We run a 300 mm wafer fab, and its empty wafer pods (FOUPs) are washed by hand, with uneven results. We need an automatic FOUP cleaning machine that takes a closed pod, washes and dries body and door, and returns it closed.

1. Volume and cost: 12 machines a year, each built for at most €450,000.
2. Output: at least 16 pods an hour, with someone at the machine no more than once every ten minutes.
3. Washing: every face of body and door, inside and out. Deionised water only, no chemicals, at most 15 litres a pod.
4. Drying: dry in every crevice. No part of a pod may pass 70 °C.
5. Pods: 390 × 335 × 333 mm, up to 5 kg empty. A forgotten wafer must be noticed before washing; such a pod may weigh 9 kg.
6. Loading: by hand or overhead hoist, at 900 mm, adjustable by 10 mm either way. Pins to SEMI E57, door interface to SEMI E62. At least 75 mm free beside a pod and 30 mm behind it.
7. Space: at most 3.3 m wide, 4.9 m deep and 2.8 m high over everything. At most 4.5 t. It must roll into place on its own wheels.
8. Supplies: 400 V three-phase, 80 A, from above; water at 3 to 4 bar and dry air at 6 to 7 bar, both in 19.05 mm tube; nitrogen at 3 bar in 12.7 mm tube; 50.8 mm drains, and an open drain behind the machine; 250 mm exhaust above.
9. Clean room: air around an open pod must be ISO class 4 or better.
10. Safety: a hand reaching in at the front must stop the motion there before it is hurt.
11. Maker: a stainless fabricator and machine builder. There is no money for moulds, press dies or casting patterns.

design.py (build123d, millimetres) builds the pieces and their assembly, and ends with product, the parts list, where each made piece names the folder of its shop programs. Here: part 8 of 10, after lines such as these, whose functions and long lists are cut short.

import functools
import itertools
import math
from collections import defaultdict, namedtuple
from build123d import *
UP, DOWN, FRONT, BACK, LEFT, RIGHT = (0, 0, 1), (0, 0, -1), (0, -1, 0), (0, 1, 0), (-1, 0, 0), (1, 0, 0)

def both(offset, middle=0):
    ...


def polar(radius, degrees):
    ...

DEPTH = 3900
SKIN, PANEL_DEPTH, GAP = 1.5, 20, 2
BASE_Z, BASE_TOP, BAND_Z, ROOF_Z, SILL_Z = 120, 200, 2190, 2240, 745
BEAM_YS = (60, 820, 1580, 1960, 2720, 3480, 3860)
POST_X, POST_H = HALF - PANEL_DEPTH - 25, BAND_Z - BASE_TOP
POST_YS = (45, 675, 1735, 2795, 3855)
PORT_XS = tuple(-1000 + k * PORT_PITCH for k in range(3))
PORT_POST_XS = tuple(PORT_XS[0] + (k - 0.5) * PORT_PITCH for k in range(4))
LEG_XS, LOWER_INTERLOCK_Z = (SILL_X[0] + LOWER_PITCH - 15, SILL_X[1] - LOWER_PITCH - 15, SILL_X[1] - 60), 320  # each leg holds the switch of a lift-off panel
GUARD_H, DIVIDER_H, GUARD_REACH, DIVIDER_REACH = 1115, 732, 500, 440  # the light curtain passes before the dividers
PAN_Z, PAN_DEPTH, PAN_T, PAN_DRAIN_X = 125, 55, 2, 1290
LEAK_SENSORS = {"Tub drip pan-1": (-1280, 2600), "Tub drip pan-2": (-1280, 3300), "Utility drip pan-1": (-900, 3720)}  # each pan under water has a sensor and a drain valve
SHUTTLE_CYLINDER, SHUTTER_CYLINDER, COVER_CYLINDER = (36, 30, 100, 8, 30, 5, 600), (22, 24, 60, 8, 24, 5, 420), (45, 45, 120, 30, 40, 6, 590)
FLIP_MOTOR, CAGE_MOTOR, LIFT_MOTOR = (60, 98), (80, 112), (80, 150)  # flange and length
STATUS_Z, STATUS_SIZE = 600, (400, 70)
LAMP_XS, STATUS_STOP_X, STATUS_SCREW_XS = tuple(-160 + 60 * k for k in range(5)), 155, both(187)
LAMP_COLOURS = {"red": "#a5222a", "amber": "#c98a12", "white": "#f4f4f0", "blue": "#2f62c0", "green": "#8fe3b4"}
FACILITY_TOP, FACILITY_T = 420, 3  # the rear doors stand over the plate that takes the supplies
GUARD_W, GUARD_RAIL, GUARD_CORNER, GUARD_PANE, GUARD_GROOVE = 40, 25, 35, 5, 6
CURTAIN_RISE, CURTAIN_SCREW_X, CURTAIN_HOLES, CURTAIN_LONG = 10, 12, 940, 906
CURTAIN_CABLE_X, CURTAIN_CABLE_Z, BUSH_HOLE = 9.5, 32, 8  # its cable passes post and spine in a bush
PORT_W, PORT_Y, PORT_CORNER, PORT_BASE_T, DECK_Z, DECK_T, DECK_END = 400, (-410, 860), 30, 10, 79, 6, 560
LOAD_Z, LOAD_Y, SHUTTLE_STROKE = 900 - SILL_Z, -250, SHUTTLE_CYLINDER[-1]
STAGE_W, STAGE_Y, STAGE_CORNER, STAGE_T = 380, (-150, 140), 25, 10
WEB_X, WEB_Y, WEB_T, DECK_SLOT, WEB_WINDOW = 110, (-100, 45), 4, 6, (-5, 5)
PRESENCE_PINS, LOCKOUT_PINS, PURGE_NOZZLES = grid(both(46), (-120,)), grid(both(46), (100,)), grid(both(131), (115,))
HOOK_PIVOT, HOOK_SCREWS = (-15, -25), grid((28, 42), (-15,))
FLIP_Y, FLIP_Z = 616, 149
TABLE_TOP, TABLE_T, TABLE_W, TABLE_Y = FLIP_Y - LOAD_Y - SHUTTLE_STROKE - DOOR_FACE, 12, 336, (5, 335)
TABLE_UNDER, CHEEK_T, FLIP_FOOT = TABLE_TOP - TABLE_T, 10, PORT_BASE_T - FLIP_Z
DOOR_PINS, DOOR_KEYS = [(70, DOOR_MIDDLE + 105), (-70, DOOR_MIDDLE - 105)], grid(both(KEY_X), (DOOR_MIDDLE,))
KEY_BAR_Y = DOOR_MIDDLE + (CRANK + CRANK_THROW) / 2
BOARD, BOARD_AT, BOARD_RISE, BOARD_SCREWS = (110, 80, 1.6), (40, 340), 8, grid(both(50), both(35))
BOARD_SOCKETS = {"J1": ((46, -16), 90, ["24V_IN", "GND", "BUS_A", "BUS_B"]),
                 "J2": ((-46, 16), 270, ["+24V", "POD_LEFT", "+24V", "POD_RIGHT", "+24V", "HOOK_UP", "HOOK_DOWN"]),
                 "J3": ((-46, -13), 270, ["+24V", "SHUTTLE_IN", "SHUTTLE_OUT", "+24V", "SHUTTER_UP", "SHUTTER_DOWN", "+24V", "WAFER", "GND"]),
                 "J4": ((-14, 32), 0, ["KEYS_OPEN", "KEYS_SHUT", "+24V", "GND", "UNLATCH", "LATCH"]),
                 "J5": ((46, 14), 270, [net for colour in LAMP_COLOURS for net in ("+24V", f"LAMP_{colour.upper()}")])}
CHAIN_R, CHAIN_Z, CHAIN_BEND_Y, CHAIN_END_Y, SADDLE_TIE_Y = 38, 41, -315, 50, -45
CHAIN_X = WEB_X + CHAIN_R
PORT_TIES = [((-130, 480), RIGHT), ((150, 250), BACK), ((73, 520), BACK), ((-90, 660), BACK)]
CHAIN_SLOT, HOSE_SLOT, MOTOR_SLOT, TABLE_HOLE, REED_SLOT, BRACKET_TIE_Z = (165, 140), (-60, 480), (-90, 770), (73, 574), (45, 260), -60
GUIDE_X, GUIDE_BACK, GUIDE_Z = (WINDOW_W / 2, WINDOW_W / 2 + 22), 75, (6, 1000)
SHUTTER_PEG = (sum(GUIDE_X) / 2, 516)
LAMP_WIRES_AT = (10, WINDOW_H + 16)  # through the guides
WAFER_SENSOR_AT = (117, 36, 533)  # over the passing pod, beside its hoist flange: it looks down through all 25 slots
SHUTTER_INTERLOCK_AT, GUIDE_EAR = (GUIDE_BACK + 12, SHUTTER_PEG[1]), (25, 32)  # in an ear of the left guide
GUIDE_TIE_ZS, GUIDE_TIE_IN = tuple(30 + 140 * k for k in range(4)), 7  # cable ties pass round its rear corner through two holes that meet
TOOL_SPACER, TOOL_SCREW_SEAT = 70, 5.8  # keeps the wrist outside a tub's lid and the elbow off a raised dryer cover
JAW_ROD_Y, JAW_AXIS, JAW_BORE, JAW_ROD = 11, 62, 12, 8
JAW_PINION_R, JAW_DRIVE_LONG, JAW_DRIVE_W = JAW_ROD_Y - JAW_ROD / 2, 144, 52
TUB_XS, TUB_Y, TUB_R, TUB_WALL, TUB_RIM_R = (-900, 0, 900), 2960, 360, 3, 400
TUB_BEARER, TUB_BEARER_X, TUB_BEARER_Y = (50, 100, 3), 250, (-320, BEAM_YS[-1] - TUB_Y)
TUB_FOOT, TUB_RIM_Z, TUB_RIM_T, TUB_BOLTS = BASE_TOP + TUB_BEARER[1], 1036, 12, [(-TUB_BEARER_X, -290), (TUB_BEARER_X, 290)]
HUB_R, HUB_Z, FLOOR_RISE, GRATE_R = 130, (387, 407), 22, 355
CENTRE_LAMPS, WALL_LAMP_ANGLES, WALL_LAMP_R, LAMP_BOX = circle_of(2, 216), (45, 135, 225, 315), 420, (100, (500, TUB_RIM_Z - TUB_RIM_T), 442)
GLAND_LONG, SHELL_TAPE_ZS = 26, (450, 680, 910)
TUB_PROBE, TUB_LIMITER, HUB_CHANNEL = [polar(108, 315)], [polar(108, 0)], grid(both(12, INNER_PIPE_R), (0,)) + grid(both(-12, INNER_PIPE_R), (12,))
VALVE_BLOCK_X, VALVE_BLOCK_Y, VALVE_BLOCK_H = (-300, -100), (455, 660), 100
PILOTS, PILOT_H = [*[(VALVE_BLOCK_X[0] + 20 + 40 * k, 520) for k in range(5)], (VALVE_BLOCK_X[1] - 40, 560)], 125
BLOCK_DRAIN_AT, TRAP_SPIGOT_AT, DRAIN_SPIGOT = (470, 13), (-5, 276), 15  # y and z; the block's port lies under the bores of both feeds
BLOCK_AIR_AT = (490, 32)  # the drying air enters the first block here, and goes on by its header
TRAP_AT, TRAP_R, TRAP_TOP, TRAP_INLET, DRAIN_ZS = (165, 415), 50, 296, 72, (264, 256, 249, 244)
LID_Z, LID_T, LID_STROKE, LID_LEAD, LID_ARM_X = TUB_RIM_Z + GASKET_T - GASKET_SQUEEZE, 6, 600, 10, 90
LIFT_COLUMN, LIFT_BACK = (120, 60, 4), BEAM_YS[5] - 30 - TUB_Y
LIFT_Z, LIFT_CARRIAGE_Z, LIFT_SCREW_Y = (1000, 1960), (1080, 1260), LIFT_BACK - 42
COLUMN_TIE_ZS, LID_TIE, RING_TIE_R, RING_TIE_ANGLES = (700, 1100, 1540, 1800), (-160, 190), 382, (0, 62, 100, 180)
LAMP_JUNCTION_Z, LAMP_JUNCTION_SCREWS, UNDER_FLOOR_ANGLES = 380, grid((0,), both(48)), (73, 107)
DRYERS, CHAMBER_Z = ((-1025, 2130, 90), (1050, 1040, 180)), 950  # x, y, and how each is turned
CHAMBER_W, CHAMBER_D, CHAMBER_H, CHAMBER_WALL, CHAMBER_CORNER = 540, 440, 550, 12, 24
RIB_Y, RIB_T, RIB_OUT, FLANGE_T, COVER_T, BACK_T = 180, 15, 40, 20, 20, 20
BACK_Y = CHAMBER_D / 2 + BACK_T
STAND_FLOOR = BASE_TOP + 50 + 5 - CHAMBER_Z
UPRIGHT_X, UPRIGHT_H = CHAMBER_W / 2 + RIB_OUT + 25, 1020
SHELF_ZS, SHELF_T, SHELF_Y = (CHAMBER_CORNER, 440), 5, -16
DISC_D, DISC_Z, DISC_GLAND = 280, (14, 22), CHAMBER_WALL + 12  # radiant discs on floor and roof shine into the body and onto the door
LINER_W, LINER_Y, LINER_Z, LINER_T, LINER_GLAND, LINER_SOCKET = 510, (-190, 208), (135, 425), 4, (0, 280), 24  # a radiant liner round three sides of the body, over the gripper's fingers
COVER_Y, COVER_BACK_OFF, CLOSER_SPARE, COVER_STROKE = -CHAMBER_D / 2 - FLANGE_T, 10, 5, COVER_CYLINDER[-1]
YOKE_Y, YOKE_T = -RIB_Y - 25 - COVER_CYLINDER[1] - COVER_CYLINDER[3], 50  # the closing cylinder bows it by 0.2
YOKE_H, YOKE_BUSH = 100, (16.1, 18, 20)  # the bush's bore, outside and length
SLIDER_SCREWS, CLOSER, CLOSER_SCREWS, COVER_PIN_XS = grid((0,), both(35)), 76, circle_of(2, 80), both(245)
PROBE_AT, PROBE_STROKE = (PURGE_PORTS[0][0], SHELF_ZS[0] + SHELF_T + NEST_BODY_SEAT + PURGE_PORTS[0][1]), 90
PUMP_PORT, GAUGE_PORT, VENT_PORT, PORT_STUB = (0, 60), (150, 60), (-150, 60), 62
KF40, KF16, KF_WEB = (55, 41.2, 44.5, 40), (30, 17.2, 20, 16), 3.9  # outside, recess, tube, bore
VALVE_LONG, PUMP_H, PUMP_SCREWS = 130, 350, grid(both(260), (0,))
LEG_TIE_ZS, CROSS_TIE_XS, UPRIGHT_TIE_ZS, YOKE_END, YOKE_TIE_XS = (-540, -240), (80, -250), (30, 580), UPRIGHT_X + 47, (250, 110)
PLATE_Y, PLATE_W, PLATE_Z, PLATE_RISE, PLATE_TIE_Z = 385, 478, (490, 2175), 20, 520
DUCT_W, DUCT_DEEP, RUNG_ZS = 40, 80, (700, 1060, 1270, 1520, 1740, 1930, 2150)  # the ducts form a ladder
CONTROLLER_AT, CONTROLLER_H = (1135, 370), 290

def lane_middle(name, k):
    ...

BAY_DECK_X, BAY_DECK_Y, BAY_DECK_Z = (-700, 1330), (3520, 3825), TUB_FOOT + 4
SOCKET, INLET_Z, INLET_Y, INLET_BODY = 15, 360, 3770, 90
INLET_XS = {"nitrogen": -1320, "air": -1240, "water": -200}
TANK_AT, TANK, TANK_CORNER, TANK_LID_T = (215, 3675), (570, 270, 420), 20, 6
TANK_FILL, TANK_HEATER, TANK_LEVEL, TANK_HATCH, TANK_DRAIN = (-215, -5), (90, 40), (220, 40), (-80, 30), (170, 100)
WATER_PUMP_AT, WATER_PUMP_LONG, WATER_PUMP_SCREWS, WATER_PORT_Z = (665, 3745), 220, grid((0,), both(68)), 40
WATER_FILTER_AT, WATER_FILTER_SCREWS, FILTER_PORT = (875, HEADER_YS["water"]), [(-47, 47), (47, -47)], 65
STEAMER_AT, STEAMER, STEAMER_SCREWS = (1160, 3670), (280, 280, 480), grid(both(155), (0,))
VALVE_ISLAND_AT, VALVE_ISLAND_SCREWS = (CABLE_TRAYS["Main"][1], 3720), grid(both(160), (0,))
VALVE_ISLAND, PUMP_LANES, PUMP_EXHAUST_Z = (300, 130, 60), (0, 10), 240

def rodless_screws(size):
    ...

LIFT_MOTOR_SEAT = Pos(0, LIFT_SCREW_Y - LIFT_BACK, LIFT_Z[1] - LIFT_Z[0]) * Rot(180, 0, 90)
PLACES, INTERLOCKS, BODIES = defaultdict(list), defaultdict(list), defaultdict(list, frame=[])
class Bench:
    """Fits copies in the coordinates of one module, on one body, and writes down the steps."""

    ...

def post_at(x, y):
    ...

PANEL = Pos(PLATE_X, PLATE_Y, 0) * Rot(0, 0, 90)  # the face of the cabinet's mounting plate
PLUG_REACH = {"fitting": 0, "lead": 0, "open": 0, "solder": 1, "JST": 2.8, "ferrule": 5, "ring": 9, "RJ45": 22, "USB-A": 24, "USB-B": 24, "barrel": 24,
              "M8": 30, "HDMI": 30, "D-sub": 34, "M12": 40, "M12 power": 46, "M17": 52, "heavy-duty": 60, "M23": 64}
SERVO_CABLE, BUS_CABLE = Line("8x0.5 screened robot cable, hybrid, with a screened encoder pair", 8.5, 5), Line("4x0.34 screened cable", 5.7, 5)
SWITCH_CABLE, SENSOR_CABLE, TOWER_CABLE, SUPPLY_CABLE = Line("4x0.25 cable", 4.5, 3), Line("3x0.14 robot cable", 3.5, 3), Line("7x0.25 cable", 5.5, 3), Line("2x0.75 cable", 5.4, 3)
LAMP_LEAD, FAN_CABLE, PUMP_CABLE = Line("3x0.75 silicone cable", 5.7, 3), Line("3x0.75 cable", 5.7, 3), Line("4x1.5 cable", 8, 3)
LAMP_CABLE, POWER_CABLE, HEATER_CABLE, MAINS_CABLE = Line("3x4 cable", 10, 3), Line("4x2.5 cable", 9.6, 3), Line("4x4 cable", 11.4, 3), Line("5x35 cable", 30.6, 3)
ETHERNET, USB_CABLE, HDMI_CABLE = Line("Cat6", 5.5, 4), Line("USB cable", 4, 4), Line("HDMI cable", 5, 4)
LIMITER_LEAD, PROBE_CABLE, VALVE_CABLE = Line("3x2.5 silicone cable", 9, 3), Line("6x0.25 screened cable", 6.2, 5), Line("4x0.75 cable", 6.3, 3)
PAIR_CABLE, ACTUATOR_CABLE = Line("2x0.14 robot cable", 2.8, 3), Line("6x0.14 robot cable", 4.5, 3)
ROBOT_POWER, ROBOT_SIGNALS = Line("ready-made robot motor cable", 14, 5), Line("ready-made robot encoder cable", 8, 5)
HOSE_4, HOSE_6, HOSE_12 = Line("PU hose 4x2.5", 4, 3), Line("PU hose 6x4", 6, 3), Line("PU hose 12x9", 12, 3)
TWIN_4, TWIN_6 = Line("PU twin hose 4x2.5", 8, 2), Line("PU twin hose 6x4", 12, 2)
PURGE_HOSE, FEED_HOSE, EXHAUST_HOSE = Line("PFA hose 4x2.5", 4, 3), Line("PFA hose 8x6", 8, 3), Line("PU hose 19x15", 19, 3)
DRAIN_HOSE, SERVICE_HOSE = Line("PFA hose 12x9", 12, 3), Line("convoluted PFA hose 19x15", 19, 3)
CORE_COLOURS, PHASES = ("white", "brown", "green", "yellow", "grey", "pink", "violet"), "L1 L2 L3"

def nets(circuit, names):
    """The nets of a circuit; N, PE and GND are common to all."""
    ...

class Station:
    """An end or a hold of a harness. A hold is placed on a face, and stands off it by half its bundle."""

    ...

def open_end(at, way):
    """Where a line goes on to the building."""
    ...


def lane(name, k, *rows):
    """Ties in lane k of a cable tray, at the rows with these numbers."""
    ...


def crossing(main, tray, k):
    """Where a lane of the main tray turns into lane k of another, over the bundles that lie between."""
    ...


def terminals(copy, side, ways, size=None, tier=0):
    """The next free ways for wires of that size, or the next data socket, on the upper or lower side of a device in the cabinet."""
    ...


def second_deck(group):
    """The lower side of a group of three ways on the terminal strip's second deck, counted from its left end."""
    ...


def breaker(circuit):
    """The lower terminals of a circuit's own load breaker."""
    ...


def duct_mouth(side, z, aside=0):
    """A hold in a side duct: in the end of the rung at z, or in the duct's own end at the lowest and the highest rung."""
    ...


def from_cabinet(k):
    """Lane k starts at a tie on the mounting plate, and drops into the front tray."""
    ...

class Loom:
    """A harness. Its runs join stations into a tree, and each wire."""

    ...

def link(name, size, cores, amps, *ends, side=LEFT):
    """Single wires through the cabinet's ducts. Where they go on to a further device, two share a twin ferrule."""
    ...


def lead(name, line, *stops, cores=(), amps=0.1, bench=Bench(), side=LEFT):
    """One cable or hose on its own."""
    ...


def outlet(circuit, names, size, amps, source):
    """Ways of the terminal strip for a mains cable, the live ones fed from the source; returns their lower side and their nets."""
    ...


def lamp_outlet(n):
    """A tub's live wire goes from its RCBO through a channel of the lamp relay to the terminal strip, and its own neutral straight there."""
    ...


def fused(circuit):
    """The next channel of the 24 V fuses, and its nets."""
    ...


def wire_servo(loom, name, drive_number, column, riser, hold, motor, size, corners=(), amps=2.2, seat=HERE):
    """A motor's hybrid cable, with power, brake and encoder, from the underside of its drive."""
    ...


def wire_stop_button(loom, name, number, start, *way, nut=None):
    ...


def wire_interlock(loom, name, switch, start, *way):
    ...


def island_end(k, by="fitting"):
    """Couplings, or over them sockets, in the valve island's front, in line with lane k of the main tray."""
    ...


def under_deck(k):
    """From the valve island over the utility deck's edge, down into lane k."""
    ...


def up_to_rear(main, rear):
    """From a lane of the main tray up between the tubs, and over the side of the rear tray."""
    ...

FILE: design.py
def wire_stage(loom, port, n, air, socket, start):
    """Up through the base, along the chain, and in two flat bands through the deck's slot to the stage's switches, hook and purge nozzles."""
    (moving, fixed), stage, plate, y = both(CHAIN_R, CHAIN_X), port.at(Pos(0, LOAD_Y, LOAD_Z)), f"Stage plate-{n}", LOAD_Y
    tongue = port.tie(f"Shuttle chain-{n}", (fixed + 5.5, CHAIN_END_Y + 14, CHAIN_Z), LEFT, BACK).after(f"Shuttle chain-{n}")
    saddle = port.tie(f"Shuttle saddle-{n}", (moving - 6, y + SADDLE_TIE_Y, CHAIN_Z), RIGHT, BACK).after(f"Shuttle chain-{n}")
    on_bench = f"Hold down hook-{n}"
    front, left = (stage.tape(plate, (*at, -STAGE_T), DOWN, way).after(on_bench) for at, way in (((62, -60), BACK), ((0, 65), RIGHT)))
    carrier, window, band = f"Stage carrier-{n}", y + sum(WEB_WINDOW) / 2, y + WEB_Y[1] + HOSE_4.d * (2 + (n < 3)) / 2 + 0.2
    cables, hoses = ((port.breakout((WEB_X, v, DECK_Z - DECK_T - 7), UP), port.tape(carrier, (WEB_X, v, DECK_Z + 10), (0, 0, 0), UP).after(carrier).across(BACK)) for v in (window, band))
    loom.run(start, (CHAIN_SLOT[0] - 8, CHAIN_SLOT[1] + 25, -12), (fixed, CHAIN_END_Y + 42, CHAIN_Z), tongue)
    loom.run(tongue, *[(x, CHAIN_BEND_Y - CHAIN_R, CHAIN_Z) for x in (fixed, moving)], saddle, chain=True, radius=CHAIN_R)
    for v, (low, high) in ((window, cables), (band, hoses)):
        loom.run(saddle, (WEB_X, v, CHAIN_Z), low)
        loom.run(low, high, cover="bonded")
    loom.run(cables[1], (WEB_X, window, 118), (62, window, 134), front)
    switches, hook, cores = iter(BOARD_SOCKETS["J2"][2]), f"Hook actuator-{n}", lambda count: [next(switches) for _ in range(count)]
    for k, (u, v) in enumerate(PRESENCE_PINS):
        end = stage.end(f"Presence switch-{2 * n - 1 + k}", "lead", (u, v, -30), DOWN)
        loom.cable(PAIR_CABLE, socket, loom.run(front, (58, y - 85, 112), (u, y + v, 108), end), cores(2))
    loom.cable(SENSOR_CABLE, socket, loom.run(front, (62, y - 80, 138), (36, y - 80, 130), stage.end(hook, "lead", (36, HOOK_PIVOT[0] - 15, HOOK_PIVOT[1]), FRONT)), cores(3))
    loom.hoses(HOSE_4, air, loom.run(hoses[1], (WEB_X, band, 130), (34, band, 130), stage.end(hook, "fitting", (34, HOOK_PIVOT[0] + 15, HOOK_PIVOT[1]), BACK).after(on_bench)), 2)
    if n < 3:
        (u, v), (far, near) = PURGE_NOZZLES[1], (stage.end(f"Purge nozzle-{k}", "fitting", (*at, -18), DOWN).after(on_bench) for k, at in enumerate(PURGE_NOZZLES, 2 * n - 1))
        loom.run(hoses[1], (WEB_X, band, 112), (u, y + v, 112), near, (u, y + v, 106), (50, y + 65, 135), left, (-50, y + 65, 135), (-u, y + v, 106), far)
        loom.teed(PURGE_HOSE, air, near, far)


def wire_flip_table(loom, port, n, air, socket, start):
    """Up the motor's bracket, in a loop round the gearbox, and through the apron to the key actuator and the suction cups."""
    axis, table, at = port.at(Pos(0, FLIP_Y, FLIP_Z)), f"Flip table-{n}", lambda x, y, z: (x, FLIP_Y + y, FLIP_Z + z)
    bracket = axis.tie(f"Flip motor bracket-{n}", (TABLE_HOLE[0], -32, BRACKET_TIE_Z), FRONT, UP)
    apron, under = axis.tie(f"Flip apron-{n}", (-64, TABLE_Y[0], 50), FRONT, RIGHT), axis.tape(table, (-100, 110, TABLE_UNDER), DOWN, BACK)
    loom.run(start, (TABLE_HOLE[0], TABLE_HOLE[1] - 30, -24), (*TABLE_HOLE, -24), bracket)
    loom.run(bracket, at(TABLE_HOLE[0], -44, 22), at(10, -22, 52), apron, cover="white spiral", radius=40)
    loom.run(apron, at(-78, -2, 52), at(-102, -3, 68), at(-100, 55, 78), under)
    loom.cable(ACTUATOR_CABLE, socket, loom.run(under, at(-95, 140, 82), at(74, 140, 76), axis.end(f"Key actuator-{n}", "ferrule", (74, KEY_BAR_Y - 14, TABLE_UNDER - 14), FRONT, RIGHT, 2.5)), BOARD_SOCKETS["J4"][2], 0.7)
    (far_x, far_y), (near_x, near_y) = DOOR_PINS
    far, near = (axis.end(f"Door pin-{k}", "fitting", (*pin, TABLE_UNDER - 1), DOWN) for k, pin in enumerate(DOOR_PINS, 2 * n - 1))
    tapes = axis.tape(table, (-100, 225, TABLE_UNDER), DOWN, BACK), axis.tape(table, (0, far_y, TABLE_UNDER), DOWN, RIGHT)
    loom.run(under, at(-98, 145, 80), at(-50, 145, 62), at(near_x, near_y, 62), near, at(near_x, near_y, 56), at(-100, 160, 60), *tapes, at(50, far_y, 62), at(far_x, far_y, 62), far)
    loom.teed(HOSE_4, air, near, far)


def wire_window(loom, port, n, air, sockets, stop_input, guard_input, start):
    """Up the right guide and along the back of the upper panel to the shutter's cylinder, the wafer sensor, the stop button, the lamps and the shutter's safety switch."""
    panel, cylinder, (_, z), reeds = f"Upper panel-{n}", f"Shutter cylinder-{n}", LAMP_WIRES_AT, BOARD_SOCKETS["J3"][2]
    foot, low, middle, high = (port.tie(f"Right shutter guide-{n}", (GUIDE_X[1], GUIDE_BACK - 2, rise), RIGHT, UP) for rise in GUIDE_TIE_ZS)
    along = [port.tape(panel, (x, SKIN, z), BACK, RIGHT).after(panel) for x in (190, 115, -5, -70, -190)]
    loom.run(start, (150, 205, -14), (248, 150, -22), (248, GUIDE_BACK - 2, -22), foot, low, middle, high, (285, 55, z), (285, *LAMP_WIRES_AT), *along)
    loom.hoses(TWIN_4, air, loom.run(middle, port.end(cylinder, "fitting", (SHUTTER_PEG[0], GUIDE_BACK + 18, SHUTTER_PEG[1] - 54), DOWN)))
    loom.cable(SENSOR_CABLE, sockets["J3"], loom.run(high, (285, GUIDE_BACK + 12, 530), port.end(cylinder, "lead", (GUIDE_X[1], GUIDE_BACK + 12, 530), RIGHT)), reeds[3:6])
    u, v, seat = WAFER_SENSOR_AT
    loom.cable(SENSOR_CABLE, sockets["J3"], loom.run(along[0], (u + 52, 10, z), (u + 30, v + 8, z + 4), (u + 30, v + 8, seat + 74), (u, v, seat + 74), port.end(f"Wafer sensor-{n}", "M8 3", (u, v, seat + 22), UP).threaded()), reeds[6:])
    wire_interlock(loom, f"Shutter {n}", INTERLOCKS["shutter"][n - 1], guard_input, along[-1], (-285, *LAMP_WIRES_AT), (-290, 58, z - 25), (-345, 58, z - 40), (-345, *SHUTTER_INTERLOCK_AT))
    wire_stop_button(loom, f"Port {n} stop", n, stop_input, along[0])
    for x, colour in zip(LAMP_XS, LAMP_COLOURS):
        end = port.end(f"Status lamp {colour}-{n}", "solder", (x, 21, STATUS_Z - 7.5), DOWN, RIGHT, 4).after(f"Status lamp {colour}-{n}")
        loom.cable(PAIR_CABLE, sockets["J5"], loom.run(along[1 + (x < 0) + (x < -70)], end), ["+24V", f"LAMP_{colour.upper()}"])


def wire_ports(b):
    # For each port: the row of the front tray at which its cables leave, its hoses' lane in the main tray, and their ties in the front tray
    for n, (x, row, k, onward) in enumerate(zip(PORT_XS, (1, 3, 5), (2, 3, 8), (lane("Front", 10, 2, 1), [], [crossing(8, "Front", 11), crossing(8, "Front", 4), *lane("Front", 4, 3, 4)])), 1):
        port, base = b.at(Pos(x, 0, SILL_Z)), f"Port base-{n}"
        board = port.at(Pos(*BOARD_AT) * Rot(0, 180, 0) * Pos(0, 0, BOARD_RISE + BOARD[2] + 7 + PLUG_REACH["JST"]))
        sockets = {ref: Station({"board": f"Port board-{n}", "ref": ref, "fitted_in_place": True}, board.spot(at), DOWN) for ref, (at, _, _) in BOARD_SOCKETS.items()}
        drop, front, rear, motor = (port.tie(base, at, DOWN, way) for at, way in PORT_TIES)
        cables, hoses = [*from_cabinet(n), *lane("Front", n, row)], [island_end(k), *under_deck(k), *lane("Main", k, -1, 0), *onward]
        bus, stop_input, air = terminals("Logic controller-1", DOWN, 4), terminals("Safety controller-1", DOWN, 4), hoses[0]
        guard_input = terminals("Safety controller-1", DOWN, 4, tier=1)
        with Loom(f"Port {n}", port) as loom:
            rise = lambda y: (Vector(x - 205, y, BASE_TOP + 14), (-205, PORT_TIES[0][0][1], -14))
            loom.run(bus, *cables, *rise(cables[-1].at.Y), drop)
            loom.run(stop_input, cables[0])
            loom.run(guard_input, cables[0])
            loom.run(*hoses, *rise(min(hoses[-1].at.Y, 520)), drop, front)
            loom.run(drop, rear)
            loom.run(cables[-1], motor)
            for ref, hold in zip(BOARD_SOCKETS, (drop, front, front, rear, front)):
                loom.run(sockets[ref], sockets[ref].at - (0, 0, 28 + 14 * (ref == "J1")), hold)
            loom.cable(BUS_CABLE, bus, sockets["J1"], [f"{a}>{b}" if a != b else a for a, b in zip(nets(f"Port {n}", "24V GND A B"), BOARD_SOCKETS["J1"][2])], 1)
            wire_servo(loom, f"Flip {n}", 1, n, cables[0], motor, f"Flip motor-{n}", FLIP_MOTOR, [(MOTOR_SLOT[0], MOTOR_SLOT[1] + 10, z) for z in (-32, FLIP_Z)], 0.8)
            cylinder, rear_cap = f"Shuttle cylinder-{n}", LOAD_Y + rodless_screws(SHUTTLE_CYLINDER)[1][1] + 15
            loom.hoses(TWIN_6, air, loom.run(drop, (HOSE_SLOT[0] - 25, HOSE_SLOT[1], -12), (HOSE_SLOT[0] + 20, HOSE_SLOT[1], 22), (0, HOSE_SLOT[1] - 8, 22), port.end(cylinder, "fitting", (0, rear_cap, 22), BACK)))
            reeds = port.end(cylinder, "lead", (SHUTTLE_CYLINDER[0] / 2, REED_SLOT[1], 26), RIGHT)
            loom.cable(SENSOR_CABLE, sockets["J3"], loom.run(sockets["J3"], (*REED_SLOT, -42), (*REED_SLOT, 26), reeds), BOARD_SOCKETS["J3"][2][:3])
            wire_stage(loom, port, n, air, sockets["J2"], front)
            wire_flip_table(loom, port, n, air, sockets["J4"], rear)
            wire_window(loom, port, n, air, sockets, stop_input, guard_input, front)

def wire_light_curtain(b):
    """Out of the front tray, up a post, through the guard's spine and along its lower rail. The switches of the lower panels share the sender's lane."""
    z, sender, receiver = SILL_Z + CURTAIN_CABLE_Z, PORT_POST_XS[0] + CURTAIN_CABLE_X, PORT_POST_XS[-1] - CURTAIN_CABLE_X
    riser = lambda upright, face, off: [b.tape(upright, (face, 52, rise), off, UP) for rise in (340, 500, 660)]
    for piece, ties, climb, x, rail, cores in (
            ("sender", [*from_cabinet(0), *lane("Front", 0, 4, 2, 0)], riser(post_at(-POST_X, POST_YS[0]), 25 - POST_X, RIGHT), sender, 2, "TEST RANGE"),
            ("receiver", from_cabinet(4), riser("Latch leg-3", LEG_XS[2] + 20, RIGHT), receiver, 3, "OSSD_A OSSD_B")):
        holds, over = [b.tape(f"Guard rail-{rail}", (x, y, SILL_Z + GUARD_RAIL), UP, BACK) for y in (-100, -250, -400)], ties[-1].at + (-60, 0, 4)
        end = b.end(f"Light curtain {piece}-1", "lead", (x, GUARD_RAIL + 14 - GUARD_REACH, SILL_Z + CURTAIN_RISE + (GUARD_H - CURTAIN_LONG) / 2), DOWN)
        with Loom(f"Light curtain {piece}") as loom:
            start = terminals("Safety controller-1", DOWN, 4)
            loom.run(start, *ties, over, over + (0, 0, 70), climb[0].at - (0, 0, 64), *climb, (x, 75, z - 50), (x, 75, z), (x, -30, z), *holds, end)
            loom.cable(SWITCH_CABLE, start, end, nets("Curtain", f"24V GND {cores}"))
            if piece == "sender":
                start = terminals("Safety controller-1", DOWN, 12, tier=1)
                loom.run(start, ties[0])
                for n, (switch, leg, tie) in enumerate(zip(INTERLOCKS["lower panel"], LEG_XS, ties[3:0:-1]), 1):
                    out = tie.at + (-50, 0, 4)
                    wire_interlock(loom, f"Lower panel {n}", switch, start, tie, out, (out.X, out.Y, LOWER_INTERLOCK_Z), (leg, 160, LOWER_INTERLOCK_Z))


def wire_robot(b):
    panel, controller, base = b.at(PANEL), "Robot controller-1", b.at(PLACES["Robot base"][0])
    socket = lambda by, x, depth: panel.end(controller, by, (x, -depth, BASE_TOP + 4 + CONTROLLER_H), UP, RIGHT)
    start, cores = outlet("Robot", f"{PHASES} PE", "2.5 mm2", 5, breaker("Robot"))
    lead("Robot supply", POWER_CABLE, start, duct_mouth(RIGHT, RUNG_ZS[0]), socket("M23 6", 180, 90), cores=cores, amps=5)
    with Loom("Robot control") as loom:
        mouth, stops, network = duct_mouth(LEFT, RUNG_ZS[0]), terminals("Safety controller-1", DOWN, 4), terminals("Network switch-1", DOWN, "RJ45")
        loom.cable(SWITCH_CABLE, stops, loom.run(stops, mouth, socket("M12 4", -210, 90)), nets("Robot stop", "TEST_A IN_A TEST_B IN_B"))
        loom.cable(ETHERNET, network, loom.run(network, mouth, socket("RJ45", -170, 90)))
    with Loom("Robot arm") as loom:
        start = socket("heavy-duty", lane_middle("Front", 10) - PLATE_Y, 220)
        trays = loom.run(loom.run(start, *from_cabinet(10)), *lane("Front", 10, 3), *lane("Main", 10, 0, 1), *lane("Branch", 2, 0, 1), radius=54)
        end = loom.run(trays, base.end("Robot base-1", "heavy-duty", (-225, -40, 110), LEFT, BACK))
        loom.cable(ROBOT_POWER, start, end)
        loom.cable(ROBOT_SIGNALS, start, end)
    with Loom("Robot air") as loom:
        start = island_end(11)
        loom.hoses(HOSE_6, start, loom.run(start, *under_deck(11), *lane("Main", 11, -1, 2), *lane("Branch", 4, 0, 1), base.end("Robot base-1", "fitting", (-225, 55, 110), LEFT)), 2)
    z = TOOL_SPACER + JAW_AXIS
    for name, turned in (("open", 0), ("shut", 180)):
        side = b.at(PLACES["Robot flange"][0] * Rot(0, 0, turned))
        lead(f"Jaws {name}", HOSE_4, side.end("Robot flange-1", "fitting", (0, 31.5, -8), BACK), (4, 68, -8), (36, 68, z),
             side.end("Jaw cylinder-1", "fitting", (36, JAW_DRIVE_W / 2, z), BACK), bench=side)
    lead("Jaw switches", SENSOR_CABLE, side.end("Robot flange-1", "lead", (*polar(31.5, 110), -8), (*polar(1, 110), 0)), (-25, 68, -8), (-36, 68, z),
         side.end("Jaw cylinder-1", "lead", (-36, JAW_DRIVE_W / 2, z), BACK), cores=nets("Jaws", "24V OPEN GRIPPED"), bench=side)


def wall_lamp_way(station, n, k, aside):
    """Up the shell, so many degrees beside a lamp's housing, and round the rim to the lamp's head."""
    angle, copy = WALL_LAMP_ANGLES[k] + aside, len(WALL_LAMP_ANGLES) * (n - 1) + k
    lamp, side = Bench(PLACES["Wall lamp"][copy]), math.copysign(1, aside)
    tapes = [station.tape(f"Tub shell-{n}", (*polar(TUB_R + TUB_WALL, angle), z), polar(1, angle), UP).after(f"Tub sensor-{n}") for z in SHELL_TAPE_ZS]
    return [*tapes, *[Vector(lamp.spot((0, 85 * side, z))) for z in (-40, 20)], lamp.end(f"Wall lamp-{copy + 1}", "lead", (0, 13 * side, 20), (0, side, 0))]


def wire_tub_lamps(station, n):
    """Each lamp's own lead, the limiter's and the probes', round the foot ring or from under the floor into the junction box. The limiter lies in the live wire, ahead of the lamps' fuses."""
    junction, y, under_hub = f"Lamp junction-{n}", BEAM_YS[5] - TUB_Y - 45, HUB_Z[0] - GLAND_LONG
    gland = lambda at, out, row, pitch=5: station.end(junction, "ferrule", at, out, row, pitch).after(f"Media valve block-{n}")
    glands = [gland((85, y, LAMP_JUNCTION_Z + z), FRONT, RIGHT) for z in (-25, 0, 25)]
    ties = [station.tie(f"Tub foot ring-{n}", (*polar(RING_TIE_R, angle), TUB_FOOT + 8), UP, polar(1, angle + 90)).after(f"Tub sensor-{n}") for angle in RING_TIE_ANGLES]
    round_tub = lambda z, *angles: [(*polar(RING_TIE_R + 6, angle), z) for angle in angles]
    sill = lambda angle: station.tape(f"Tub shell-{n}", (*polar(TUB_R + 1.5, angle), TUB_FOOT + 12), UP, polar(1, angle)).after(f"Tub sensor-{n}")
    cores = nets(f"Tub {n}", f"LIMITED_L{n} NEUTRAL PE")
    with Loom(f"Tub {n} right lamps", station) as loom:
        loom.cable(LAMP_LEAD, glands[0], loom.run(glands[0], (90, 395, 335), ties[1], *round_tub(316, 56), *wall_lamp_way(station, n, 0, 12)), cores, 2.2)
        loom.cable(LAMP_LEAD, glands[0], loom.run(ties[1], *round_tub(324, 50, 32, 14), ties[0], *round_tub(320, -14, -33), *wall_lamp_way(station, n, 3, 12)), cores, 2.2)
    with Loom(f"Tub {n} left lamps", station) as loom:
        loom.cable(LAMP_LEAD, glands[2], loom.run(glands[2], (80, 410, 395), ties[2], *round_tub(356, 107, 123), *wall_lamp_way(station, n, 1, -12)), cores, 2.2)
        loom.cable(LAMP_LEAD, glands[2], loom.run(ties[2], *round_tub(352, 107, 124), *round_tub(324, 145, 165), ties[3], *round_tub(320, 194, 213), *wall_lamp_way(station, n, 2, -12)), cores, 2.2)
    with Loom(f"Tub {n} centre lamps", station) as loom:
        edge = loom.run(glands[1], sill(83))
        for k, ((u, v), corners) in enumerate(zip(CENTRE_LAMPS, ([], [(-10, 110, 312), (-55, 30, 310)])), 2 * n - 1):
            loom.cable(LAMP_LEAD, glands[1], loom.run(edge, *corners, (u, v, 325), station.end(f"Drying lamp-{k}", "lead", (u, v, under_hub), DOWN)), cores, 2.2)
        sensor = station.end(f"Tub sensor-{n}", "lead", (*TUB_PROBE[0], under_hub), DOWN)
        loom.cable(SENSOR_CABLE, glands[1], loom.run(edge, (*TUB_PROBE[0], 320), sensor), nets(f"Tub {n} Pt100", "A B SENSE"))
    lead(f"Tub {n} limiter", LIMITER_LEAD, gland((110, y + 60, LAMP_JUNCTION_Z - 20), RIGHT, UP, 6.2), (170, y + 60, 360), (170, y - 10, 340), (92, 430, 318), sill(77.5),
         (*TUB_LIMITER[0], 305), station.end(f"Lamp limiter-{n}", "lead", (*TUB_LIMITER[0], under_hub), DOWN), cores=nets(f"Tub {n}", f"L{n} LIMITED_L{n} PE"), amps=13, bench=station)
    lead(f"Tub {n} drain probe", SENSOR_CABLE, gland((110, y + 20, LAMP_JUNCTION_Z + 10), RIGHT, UP), (TRAP_AT[0], y + 20, LAMP_JUNCTION_Z + 10), (*TRAP_AT, LAMP_JUNCTION_Z + 10),
         station.end(f"Resistivity probe-{n}", "lead", (*TRAP_AT, TRAP_TOP + 50), UP), cores=nets(f"Drain {n}", "24V GND RESISTIVITY"), bench=station)


def wire_wash_stations(b):
    column_y, side_x = BEAM_YS[5] - TUB_Y, -LIFT_COLUMN[0] / 2
    # For each station: its lanes in the front, main and rear trays, and its rows in the last
    for n, (x, front, main, rear, rows) in enumerate(zip(TUB_XS, (6, 8, 9), (4, 6, 7), (2, 2, 0), ((1,), (3,), (3, 6))), 1):
        station, junction = b.at(Pos(x, TUB_Y, 0)), f"Lamp junction-{n}"
        trunk = [*from_cabinet(front), *lane("Front", front, 3), *[crossing(main, "Front", front)] * (n == 2), *lane("Main", main, 0, 6), *up_to_rear(main, rear), *lane("Rear", rear, *rows)]
        column = [station.tie(f"Lift column-{n}", (side_x, column_y, z), LEFT, UP) for z in COLUMN_TIE_ZS]
        (u, z), v, arch = LID_TIE, TUB_RIM_R + 6, COLUMN_TIE_ZS[2] + 110
        lid = station.tie(f"Lid bracket-{n}", (u, v, LID_Z + z), LEFT, UP)
        lamps, cores = lamp_outlet(n)
        sensor, lane_y = terminals("Logic controller-1", DOWN, 6), lane_middle("Rear", rear) - TUB_Y
        with Loom(f"Wash station {n}", station, RIGHT) as loom:
            loom.run(lamps, *trunk, (side_x - 10, lane_y, 452), (side_x - 12, column_y, 610), *column)
            loom.run(sensor, trunk[0])
            loom.run(column[2], (side_x - 10, column_y, arch), (u - 7, v, arch), lid, cover="white spiral", radius=80)
            wire_servo(loom, f"Lift {n}", 2, n, trunk[0], column[3], f"Lift profile-{n}", LIFT_MOTOR, [(-160, LIFT_SCREW_Y, LIFT_Z[1] - 30)], seat=LIFT_MOTOR_SEAT)
            wire_servo(loom, f"Cage {n}", 3, n, trunk[0], lid, f"Cage motor-{n}", CAGE_MOTOR, [(u - 7, v, LID_Z + 100), (u - 7, 260, LID_Z + 100), (u - 20, 0, LID_Z + 350)])
            for line, start, y, names, amps in ((LAMP_CABLE, lamps, 20, cores, 13), (PROBE_CABLE, sensor, -20, nets(f"Tub {n} Pt100", "A B SENSE") + nets(f"Drain {n}", "24V GND RESISTIVITY"), 0.1)):
                gland = station.end(junction, "ferrule", (88, column_y + y, LAMP_JUNCTION_Z + 40), UP, BACK, 6.2)
                loom.cable(line, start, loom.run(trunk[-1], (88 + (60 if n == 1 else -60), lane_y, 452), (88, lane_y + 15, 520), (88, column_y + y, 520), gland), names, amps)
        wire_tub_lamps(station, n)
        port = station.end(f"Media valve block-{n}", "fitting", (VALVE_BLOCK_X[1] + DRAIN_SPIGOT, BLOCK_DRAIN_AT[0], TUB_FOOT + BLOCK_DRAIN_AT[1]), RIGHT)
        trap = station.at(Pos(*TRAP_AT)).end(f"Drain trap-{n}", "fitting", (-TRAP_R - DRAIN_SPIGOT, *TRAP_SPIGOT_AT), LEFT)
        lead(f"Spray pipe drain {n}", DRAIN_HOSE, port, trap)


def wire_dryer(loom, dryer, n, air, inputs, start):
    """Up a leg to the valves and cylinders, up the chamber's side to its roof, and in a standing loop to the cover's yoke."""
    face, side, middle, yoke_y, roof = -RIB_Y - 25, UPRIGHT_X + 25, CHAMBER_H / 2, YOKE_Y - YOKE_T / 2, CHAMBER_H + CHAMBER_WALL
    leg = loom.run(*start, *[dryer.tie(f"Dryer leg-{4 * n - 1}", (RIB_Y, face, z), FRONT, UP) for z in LEG_TIE_ZS])
    cross = [dryer.tie(f"Dryer cross tube-{2 * n - 1}", (x, face, -RIB_OUT - 25), FRONT, RIGHT) for x in CROSS_TIE_XS]
    low, high = (dryer.tie(f"Dryer upright-{2 * n}", (side, -RIB_Y, z), RIGHT, UP) for z in UPRIGHT_TIE_ZS)
    loom.run(leg, *cross)
    loom.run(leg, (RIB_Y + 10, face - 14, -160), (side + 16, face, -130), low, high)
    valve_z, lifts = -CHAMBER_WALL - PORT_STUB - KF_WEB - VALVE_LONG / 2, []
    loom.hoses(HOSE_4, air, loom.run(cross[0], (20, face - 8, -70), (0, face - 8, valve_z), dryer.end(f"Isolation valve-{n}", "fitting", (0, PUMP_PORT[1] - 130, valve_z), FRONT)))
    for k, (x, way) in enumerate(zip(both(UPRIGHT_X), ([cross[1]], [leg, (RIB_Y + 10, face - 20, -160), (UPRIGHT_X, face - 25, -100)]))):
        lifts.append(loom.run(*way, dryer.end(f"Cover cylinder-{2 * n - 1 + k}", "fitting", (x, face - 25, middle - 100), DOWN)))
    loom.teed(TWIN_6, air, *lifts[::-1])
    reeds = dryer.end(f"Cover cylinder-{2 * n}", "lead", (UPRIGHT_X + COVER_CYLINDER[0] / 2, face - 22, middle - 80), RIGHT)
    loom.cable(SENSOR_CABLE, inputs, loom.run(low, (side + 45, face - 22, middle - 80), reeds), nets(f"Cover {n}", "24V UP DOWN"))

    yoke, arch, stopper = f"Cover yoke-{n}", UPRIGHT_TIE_ZS[1] + 85, f"Feedthrough cylinder-{2 * n}"
    end = loom.run(high, (side + 7, -RIB_Y, arch), (YOKE_END + 7, yoke_y, arch), dryer.tie(yoke, (YOKE_END, yoke_y, middle), RIGHT, UP), cover="white spiral", radius=62)
    under = [dryer.tie(yoke, (x, yoke_y, middle - YOKE_H / 2), DOWN, RIGHT) for x in YOKE_TIE_XS]
    loom.run(end, (YOKE_END + 9, yoke_y - 3, middle - 85), (UPRIGHT_X - 15, yoke_y - 3, middle - 75), *under)
    closer, seat = f"Closing cylinder-{n}", YOKE_Y - YOKE_T
    loom.hoses(TWIN_4, air, loom.run(under[1], (10, seat - 35, middle - 82), dryer.end(closer, "fitting", (10, seat - 35, middle - CLOSER / 2), DOWN)))
    reeds = dryer.end(closer, "lead", (CLOSER / 2, seat - 20, middle - 20), RIGHT)
    loom.cable(SENSOR_CABLE, inputs, loom.run(under[1], reeds), nets(f"Cover {n}", "24V SHUT OFF"))
    x, y, z = PROBE_AT[0], COVER_Y - COVER_T - 105, PROBE_AT[1] + 20
    loom.hoses(TWIN_4, air, loom.run(under[1], (x + 90, yoke_y - 5, middle - 62), (x, y, middle - 70), dryer.end(stopper, "fitting", (x, y, z), UP), radius=30))

    shell, wall, probe = f"Chamber roof-{n}", CHAMBER_W / 2 + CHAMBER_WALL, f"Feedthrough cylinder-{2 * n - 1}"
    top, rear = dryer.tape(shell, (215, -70, roof), UP, RIGHT), dryer.tape(shell, (-60, 40, roof), UP, BACK)
    loom.run(low, (side + 10, -RIB_Y + 10, 110), (side, -110, 200), dryer.tape(shell, (wall, -70, 400), RIGHT, UP), (wall + 12, -70, roof + 12), top, rear)
    gauge = dryer.end(f"Vacuum gauge-{n}", "M8 3", (GAUGE_PORT[0], GAUGE_PORT[1] - 16.5, roof + PORT_STUB + 60), FRONT)
    loom.cable(SENSOR_CABLE, inputs, loom.run(top, gauge), nets(f"Gauge {n}", "24V GND SIGNAL"))
    loom.cable(SENSOR_CABLE, inputs, loom.run(top, dryer.end(f"Vent valve-{n}", "M8 3", (VENT_PORT[0], VENT_PORT[1] - 18, roof + 52), FRONT)), nets(f"Vent {n}", "OPEN GND"), 0.2)
    loom.hoses(PURGE_HOSE, air, loom.run(top, dryer.end(f"Vent valve-{n}", "fitting", (VENT_PORT[0], VENT_PORT[1] - 13.5, roof + 15), FRONT)))
    back = [dryer.tape(f"Chamber back-{n}", (u, BACK_Y, v), BACK, UP) for u, v in ((-60, 460), (x, 280))]
    loom.run(rear, (-60, RIB_Y - 40, roof + 50), (-60, BACK_Y + 20, roof + 50), *back)
    for line, y in ((TWIN_4, BACK_Y + 75), (PURGE_HOSE, BACK_Y + 115)):
        loom.hoses(line, air, loom.run(back[1], dryer.end(probe, "fitting", (x, y, z), UP)))


def wire_dryer_power(dryer, n, trunk, to_pump, to_leg):
    """A dryer's breaker feeds its pump through a starter, and its two radiant discs and its liner through a channel of the dryer relay; their cables go up the left leg."""
    source, face, wall, roof, y = breaker(f"Dryer {n}"), -RIB_Y - 25, -CHAMBER_W / 2 - CHAMBER_WALL, CHAMBER_H + CHAMBER_WALL, 55 - RIB_Y
    feed, pump, heat = nets(f"Dryer {n}", PHASES), nets(f"Pump {n}", f"{PHASES} PE"), nets(f"Dryer {n} heat", "L1 N PE")
    (pump_in, pump_out), (heat_in, heat_out) = ([terminals("Terminal strip-1", side, len(cores), tier=tier) for side in (UP, DOWN)] for tier, cores in enumerate((pump, heat)))
    relay_in, relay_out = (terminals("Dryer relay-1", DOWN, 1, tier=tier) for tier in (0, 1))
    with Loom(f"Dryer {n} feed", side=RIGHT) as loom:
        loom.wires("1.5 mm2", source, loom.run(source, terminals("Pump starters-1", UP, 3)), feed, 3.2)
        source.pins = itertools.count(1)  # a twin ferrule
        loom.wires("1.5 mm2", source, loom.run(source, relay_in), feed[:1], 2)
    link(f"Pump {n} feed", "1.5 mm2", pump[:3], 3.2, ("Pump starters-1", DOWN), pump_in, side=RIGHT)
    link(f"Dryer {n} heat feed", "1.5 mm2", heat[:1], 2, relay_out, heat_in, side=RIGHT)
    with Loom(f"Dryer {n} power", dryer, RIGHT) as loom:
        loom.cable(PUMP_CABLE, pump_out, loom.run(pump_out, *trunk, *to_pump, dryer.end(f"Dry pump-{n}", "M17 4", (60, -140, STAND_FLOOR + 200), FRONT)), pump, 3.2)
        loom.run(heat_out, trunk[0])
        leg = loom.run(trunk[-1], *to_leg, (-RIB_Y, face - 17, -630), *[dryer.tie(f"Dryer leg-{4 * n - 3}", (-RIB_Y, face, z), FRONT, UP) for z in LEG_TIE_ZS])
        side = [dryer.tape(f"Chamber {half}-{n}", (wall, y, z), LEFT, UP) for half, z in (("floor", 100), ("roof", 400))]
        ways = ([(-RIB_Y + 10, face - 14, -160), (-110, -60, -108), (0, SHELF_Y, -100)],
                [(-RIB_Y - 10, face - 14, -170), (wall - 6, face - 14, -140), (wall - 6, y, -120), *side, (wall - 10, y, roof + 10),
                 dryer.tape(f"Chamber roof-{n}", (-200, y, roof), UP, RIGHT), (-60, y, roof + 90), (0, SHELF_Y, roof + 92)])
        for k, (way, z, out) in enumerate(zip(ways, (-DISC_GLAND, CHAMBER_H + DISC_GLAND), (DOWN, UP)), 2 * n - 1):
            heat_out.pins = itertools.count(1)  # twin ferrules
            loom.cable(LAMP_LEAD, heat_out, loom.run(leg, *way, dryer.end(f"Dryer heater-{k}", "M12 power 3", (0, SHELF_Y, z), out).threaded()), heat, 0.33)
        (u, v), liner_out = LINER_GLAND, second_deck(3 + n)  # bridged to the ways of the discs
        back = dryer.tape(f"Chamber back-{n}", (-200, BACK_Y, v + 40), BACK, RIGHT)
        loom.run(side[0], dryer.tape(f"Chamber roof-{n}", (wall, 60, v + 40), LEFT, BACK), (wall - 48, RIB_Y - 40, v + 40), (wall - 48, BACK_Y + 10, v + 40), back)
        plug = dryer.end(f"Dryer wall heater-{n}", "M12 power 3", (u, BACK_Y + LINER_SOCKET, v), BACK).threaded()
        loom.run(liner_out, trunk[0])
        loom.cable(LAMP_LEAD, liner_out, loom.run(back, (-130, BACK_Y + 110, v + 20), (u, BACK_Y + 110, v), plug), heat, 1.3)


def wire_dryers(b):
    looms = ((1, lane("Main", 1, -1, 4), [(230, -462, -735), (RIB_Y, -420, -630), (RIB_Y, -222, -630)]),
             (9, [*lane("Main", 9, -1, 2), *lane("Branch", 0, 0, 2)], [(320, -263, -735), (270, -260, -650), (RIB_Y, -225, -620)]))
    cables = ([*from_cabinet(5), *lane("Front", 5, 3), *lane("Main", 0, 0, 3)],
              [*from_cabinet(11), *lane("Front", 11, 3), *lane("Main", 11, 0, 1), crossing(11, "Branch", 1), *lane("Branch", 1, 0, 2)])
    exhausts = (lane("Main", PUMP_LANES[0], 5, -1), [*lane("Branch", 3, 1, 0), *lane("Main", PUMP_LANES[1], 2, -1)])
    for n, ((x, y, turned), (k, ties, rise), cable, exhaust) in enumerate(zip(DRYERS, looms, cables, exhausts), 1):
        dryer, pump = b.at(Pos(x, y, CHAMBER_Z) * Rot(0, 0, turned)), f"Dry pump-{n}"
        air, inputs = island_end(k), island_end(k, "ferrule")
        with Loom(f"Dryer {n}", dryer) as loom:
            loom.run(inputs, *under_deck(k), ties[0])
            wire_dryer(loom, dryer, n, air, inputs, [air, *under_deck(k), *ties, *rise])
        if n == 1:
            wire_dryer_power(dryer, n, cable, [], [(-40, -438, -738), (-40, -438, -650)])
        else:
            bearers = [dryer.tape(f"Dryer bearer-{k}", (u, -330, STAND_FLOOR - 5), UP, RIGHT) for k, u in enumerate(both(-RIB_Y), 3)]
            wire_dryer_power(dryer, n, cable, [(300, -288, -742), (150, -288, -560)], [(320, -288, -740), (260, -330, -690), *bearers, (-280, -330, -690), (-270, -240, -650)])
        u = lane_middle("Main", PUMP_LANES[n - 1])
        corners = [dryer.spot(at) for at in ((370, 80, STAND_FLOOR + 150), (390, -360 if n == 2 else -437, STAND_FLOOR + 90))]
        lead(f"Pump {n} exhaust", EXHAUST_HOSE, dryer.end(pump, "fitting", (275, 80, STAND_FLOOR + 150), RIGHT), *corners, *exhaust,
             (u, 3530, 213), (u, 3600, 196), (u, 3700, 196), (u, 3800, PUMP_EXHAUST_Z), open_end((u, DEPTH + 2 * SOCKET, PUMP_EXHAUST_Z), FRONT))


def wire_utilities(b):
    island, (long, wide, _), lid = b.at(Pos(*VALVE_ISLAND_AT, BAY_DECK_Z + 35)), VALVE_ISLAND, b.at(Pos(*TANK_AT, BAY_DECK_Z + TANK[2] + TANK_LID_T))
    steamer, inlets = b.at(Pos(*STEAMER_AT, BAY_DECK_Z)), {medium: b.at(Pos(x, INLET_Y, INLET_Z)) for medium, x in INLET_XS.items()}
    with Loom("Utility bay", side=RIGHT) as loom:
        trunk, (last,), rear = [*from_cabinet(7), *lane("Front", 7, 3), *lane("Main", 5, 0, 6)], lane("Main", 5, -1), lane("Rear", 1, 3, 4, 7)
        loom.run(*trunk, last)
        loom.run(trunk[-1], *up_to_rear(5, 1), *rear)
        heaters = (("Tank", HEATER_CABLE, "4 mm2", 17.4, lid.end("Tank heater-1", "ferrule", (TANK_HEATER[0], TANK_HEATER[1] - 44, 55), FRONT, UP, 7)),
                   ("Steam", POWER_CABLE, "2.5 mm2", 8.7, steamer.end("Steam generator-1", "ferrule", (-40, -STEAMER[1] / 2, 330), FRONT, RIGHT, 7)))
        for n, (circuit, line, size, amps, end) in enumerate(heaters, 1):
            start, cores = outlet(circuit, f"{PHASES} PE", size, amps, (f"Heater relay-{n}", DOWN))
            loom.run(start, trunk[0])
            loom.cable(line, start, loom.run(rear[n], end), cores, amps)
        (supply, cores), field_bus = fused("Island"), terminals("Servo drive-3", UP, "RJ45")
        valves, dump = (terminals("Safety controller-1", DOWN, 4, tier=1) for _ in range(2))
        for line, start, k, names in ((VALVE_CABLE, valves, 4, nets("Port valves", "24V GND") + nets("Cell valves", "24V GND")), (SUPPLY_CABLE, supply, 5, cores), (ETHERNET, field_bus, 6, ())):
            loom.run(start, trunk[0])
            loom.cable(line, start, loom.run(last, *under_deck(5)[::-1], island_end(k, "M12 4")), names, 0.7)
        holds = [b.tape("Utility deck-1", (-660, 3545, BAY_DECK_Z), UP, RIGHT), b.tape("Tub bearer-1", (TUB_XS[0] - TUB_BEARER_X, 3645, TUB_FOOT), UP, RIGHT)]
        loom.run(dump, trunk[0])
        loom.run(last, under_deck(5)[1], (-480, 3470, 385), (-580, 3545, 385), holds[0], (-760, 3545, 310), (-860, 3645, 310), holds[1])
        end = loom.run(holds[1], (-1205, 3645, 305), (-1205, 3645, 430), (INLET_XS["air"], 3665, 430), inlets["air"].end("Air regulator-1", "M12 4", (0, -26.4, 70), FRONT))
        loom.cable(SWITCH_CABLE, dump, end, nets("Dump valve", "A B GND MONITOR"), 0.3)

    for name, k, rows, stations in (("Left", 4, (1, 0), {1: 1}), ("Right", 5, (2, 4, 5), {2: 0, 3: 2})):
        with Loom(f"{name} pilot hoses") as loom:
            air, ties, x, y = island_end(k), lane("Rear", 3, *rows), lane_middle("Main", k), lane_middle("Rear", 3)
            loom.run(air, (x, 3570, BAY_DECK_Z + 22), (x, 3520, 510), (x, y, 510), *ties)
            for n, tie in stations.items():
                for u, v in PILOTS:
                    block, at = f"Media valve block-{n}", (TUB_XS[n - 1] + u, TUB_Y + v)
                    loom.hoses(HOSE_4, air, loom.run(ties[tie], (at[0], y, 490), (*at, 490), b.end(block, "fitting", (*at, TUB_FOOT + PILOT_H), UP).after(block)))
            if name == "Right":
                pump = b.end("Water pump-1", "fitting", (*WATER_PUMP_AT, BAY_DECK_Z + 185), UP)
                loom.hoses(FEED_HOSE._replace(kind="PU hose 8x6"), air, loom.run(ties[1], (530, y, 460), (560, 3500, 560), (580, 3700, 570), (*WATER_PUMP_AT, 570), pump))
                inputs, probe = island_end(7, "M12 4"), lid.end("Tank probe-1", "M12 4", (TANK_LEVEL[0], TANK_LEVEL[1] - 15, 50), FRONT)
                loom.run(inputs, (x, 3560, BAY_DECK_Z + 48), (x, 3520, 510), (x, y, 510), ties[0])
                loom.cable(SWITCH_CABLE, inputs, loom.run(ties[1], probe), nets("Tank", "24V GND LEVEL TEMPERATURE"))

    coupling = lambda way, y: island.end("Valve island-1", "fitting", (way[0] * long / 2, y, 0), way)
    lead("Air supply", HOSE_12, inlets["air"].end("Air regulator-1", "fitting", (33, 0, 0), RIGHT), coupling(LEFT, 40))
    lead("Nitrogen supply", FEED_HOSE, inlets["nitrogen"].end("Nitrogen regulator-1", "fitting", (0, -INLET_BODY / 2, 0), FRONT), (INLET_XS["nitrogen"], 3680, INLET_Z),
         b.tape("Tub bearer-1", (TUB_XS[0] - TUB_BEARER_X, 3680, TUB_FOOT), UP, RIGHT), b.tape("Utility deck-1", (-690, 3680, BAY_DECK_Z), UP, RIGHT), coupling(LEFT, -40))
    lead("Water inlet pilot", HOSE_4, coupling(RIGHT, 40), (-260, 3765, 345), (-260, INLET_Y, 490), (INLET_XS["water"], INLET_Y, 490), inlets["water"].end("Water inlet valve-1", "fitting", (0, 0, 90), UP))
    fill, nose = lid.end("Fill connector-1", "fitting", (*TANK_FILL, SOCKET), UP), (0, -INLET_BODY / 2, 0)
    arch = [(INLET_XS["water"], INLET_Y - 120, z) for z in (INLET_Z, fill.at.Z + 110)] + [fill.at + (0, 0, 110)]
    lead("Tank fill", SERVICE_HOSE, inlets["water"].end("Water inlet valve-1", "fitting", nose, FRONT), *arch, fill)
    gallery = b.at(Pos(TUB_XS[0], TUB_Y, TUB_FOOT)).end("Media valve block-1", "fitting", (VALVE_BLOCK_X[0] - DRAIN_SPIGOT, *BLOCK_AIR_AT), LEFT)
    lead("Drying air", SERVICE_HOSE, inlets["air"].end("Air regulator-1", "fitting", nose, FRONT), gallery.at + (-90, 170, 10), gallery.at + (-90, 0, 0), gallery)
    ports = [b.at(Pos(*at, BAY_DECK_Z + WATER_PORT_Z)) for at in (WATER_PUMP_AT, WATER_FILTER_AT)]
    lead("Pump delivery", SERVICE_HOSE, ports[0].end("Water pump-1", "fitting", (WATER_PUMP_LONG / 2, 0, 0), RIGHT), ports[1].end("Water filter-1", "fitting", (0, FILTER_PORT, 0), BACK))
    lead("Steam feed water", FEED_HOSE, b.end("Water filter-1", "fitting", (WATER_FILTER_AT[0], WATER_FILTER_AT[1] + 57, BAY_DECK_Z + 85), BACK),
         steamer.end("Steam generator-1", "fitting", (-STEAMER[0] / 2 - 20, 90, 80), LEFT))
    with Loom("Utility sensors") as loom:
        inputs = island.end("Valve island-1", "ferrule", (-110, wide / 2, 0), BACK, RIGHT, 2.5)
        near, middle, far = (b.tape("Facility plate-1", (x, DEPTH - FACILITY_T, 390), FRONT, RIGHT) for x in (-720, -925, -1130))
        loom.run(inputs, near, middle, far)
        bearer = [b.tape("Tub bearer-1", (TUB_XS[0] - TUB_BEARER_X - 25, y, 260), LEFT, BACK) for y in (3600, 3400, 3050, 2700)]
        loom.run(far, (-1185, 3860, 380), (-1190, 3740, 270), *bearer)
        for n, (at, way) in enumerate(zip(LEAK_SENSORS.values(), ([bearer[3]], [bearer[1]], [near, (-860, 3860, 385)])), 1):
            loom.cable(SENSOR_CABLE, inputs, loom.run(*way, (*at, 230), b.end(f"Leak sensor-{n}", "lead", (*at, PAN_Z + 13), UP)), nets(f"Leak {n}", "24V GND WET"))
        for medium, top in (("air", 100), ("nitrogen", 85)):
            end = inlets[medium].end(f"{medium.capitalize()} regulator-1", "M8 4", (0, 0, top), UP)
            loom.cable(SWITCH_CABLE, inputs, loom.run(far, (-1185, 3855, 395), (-1195, 3820, 525), (INLET_XS[medium], INLET_Y, 525), end), nets(medium, "24V GND PRESSURE"), 0.2)
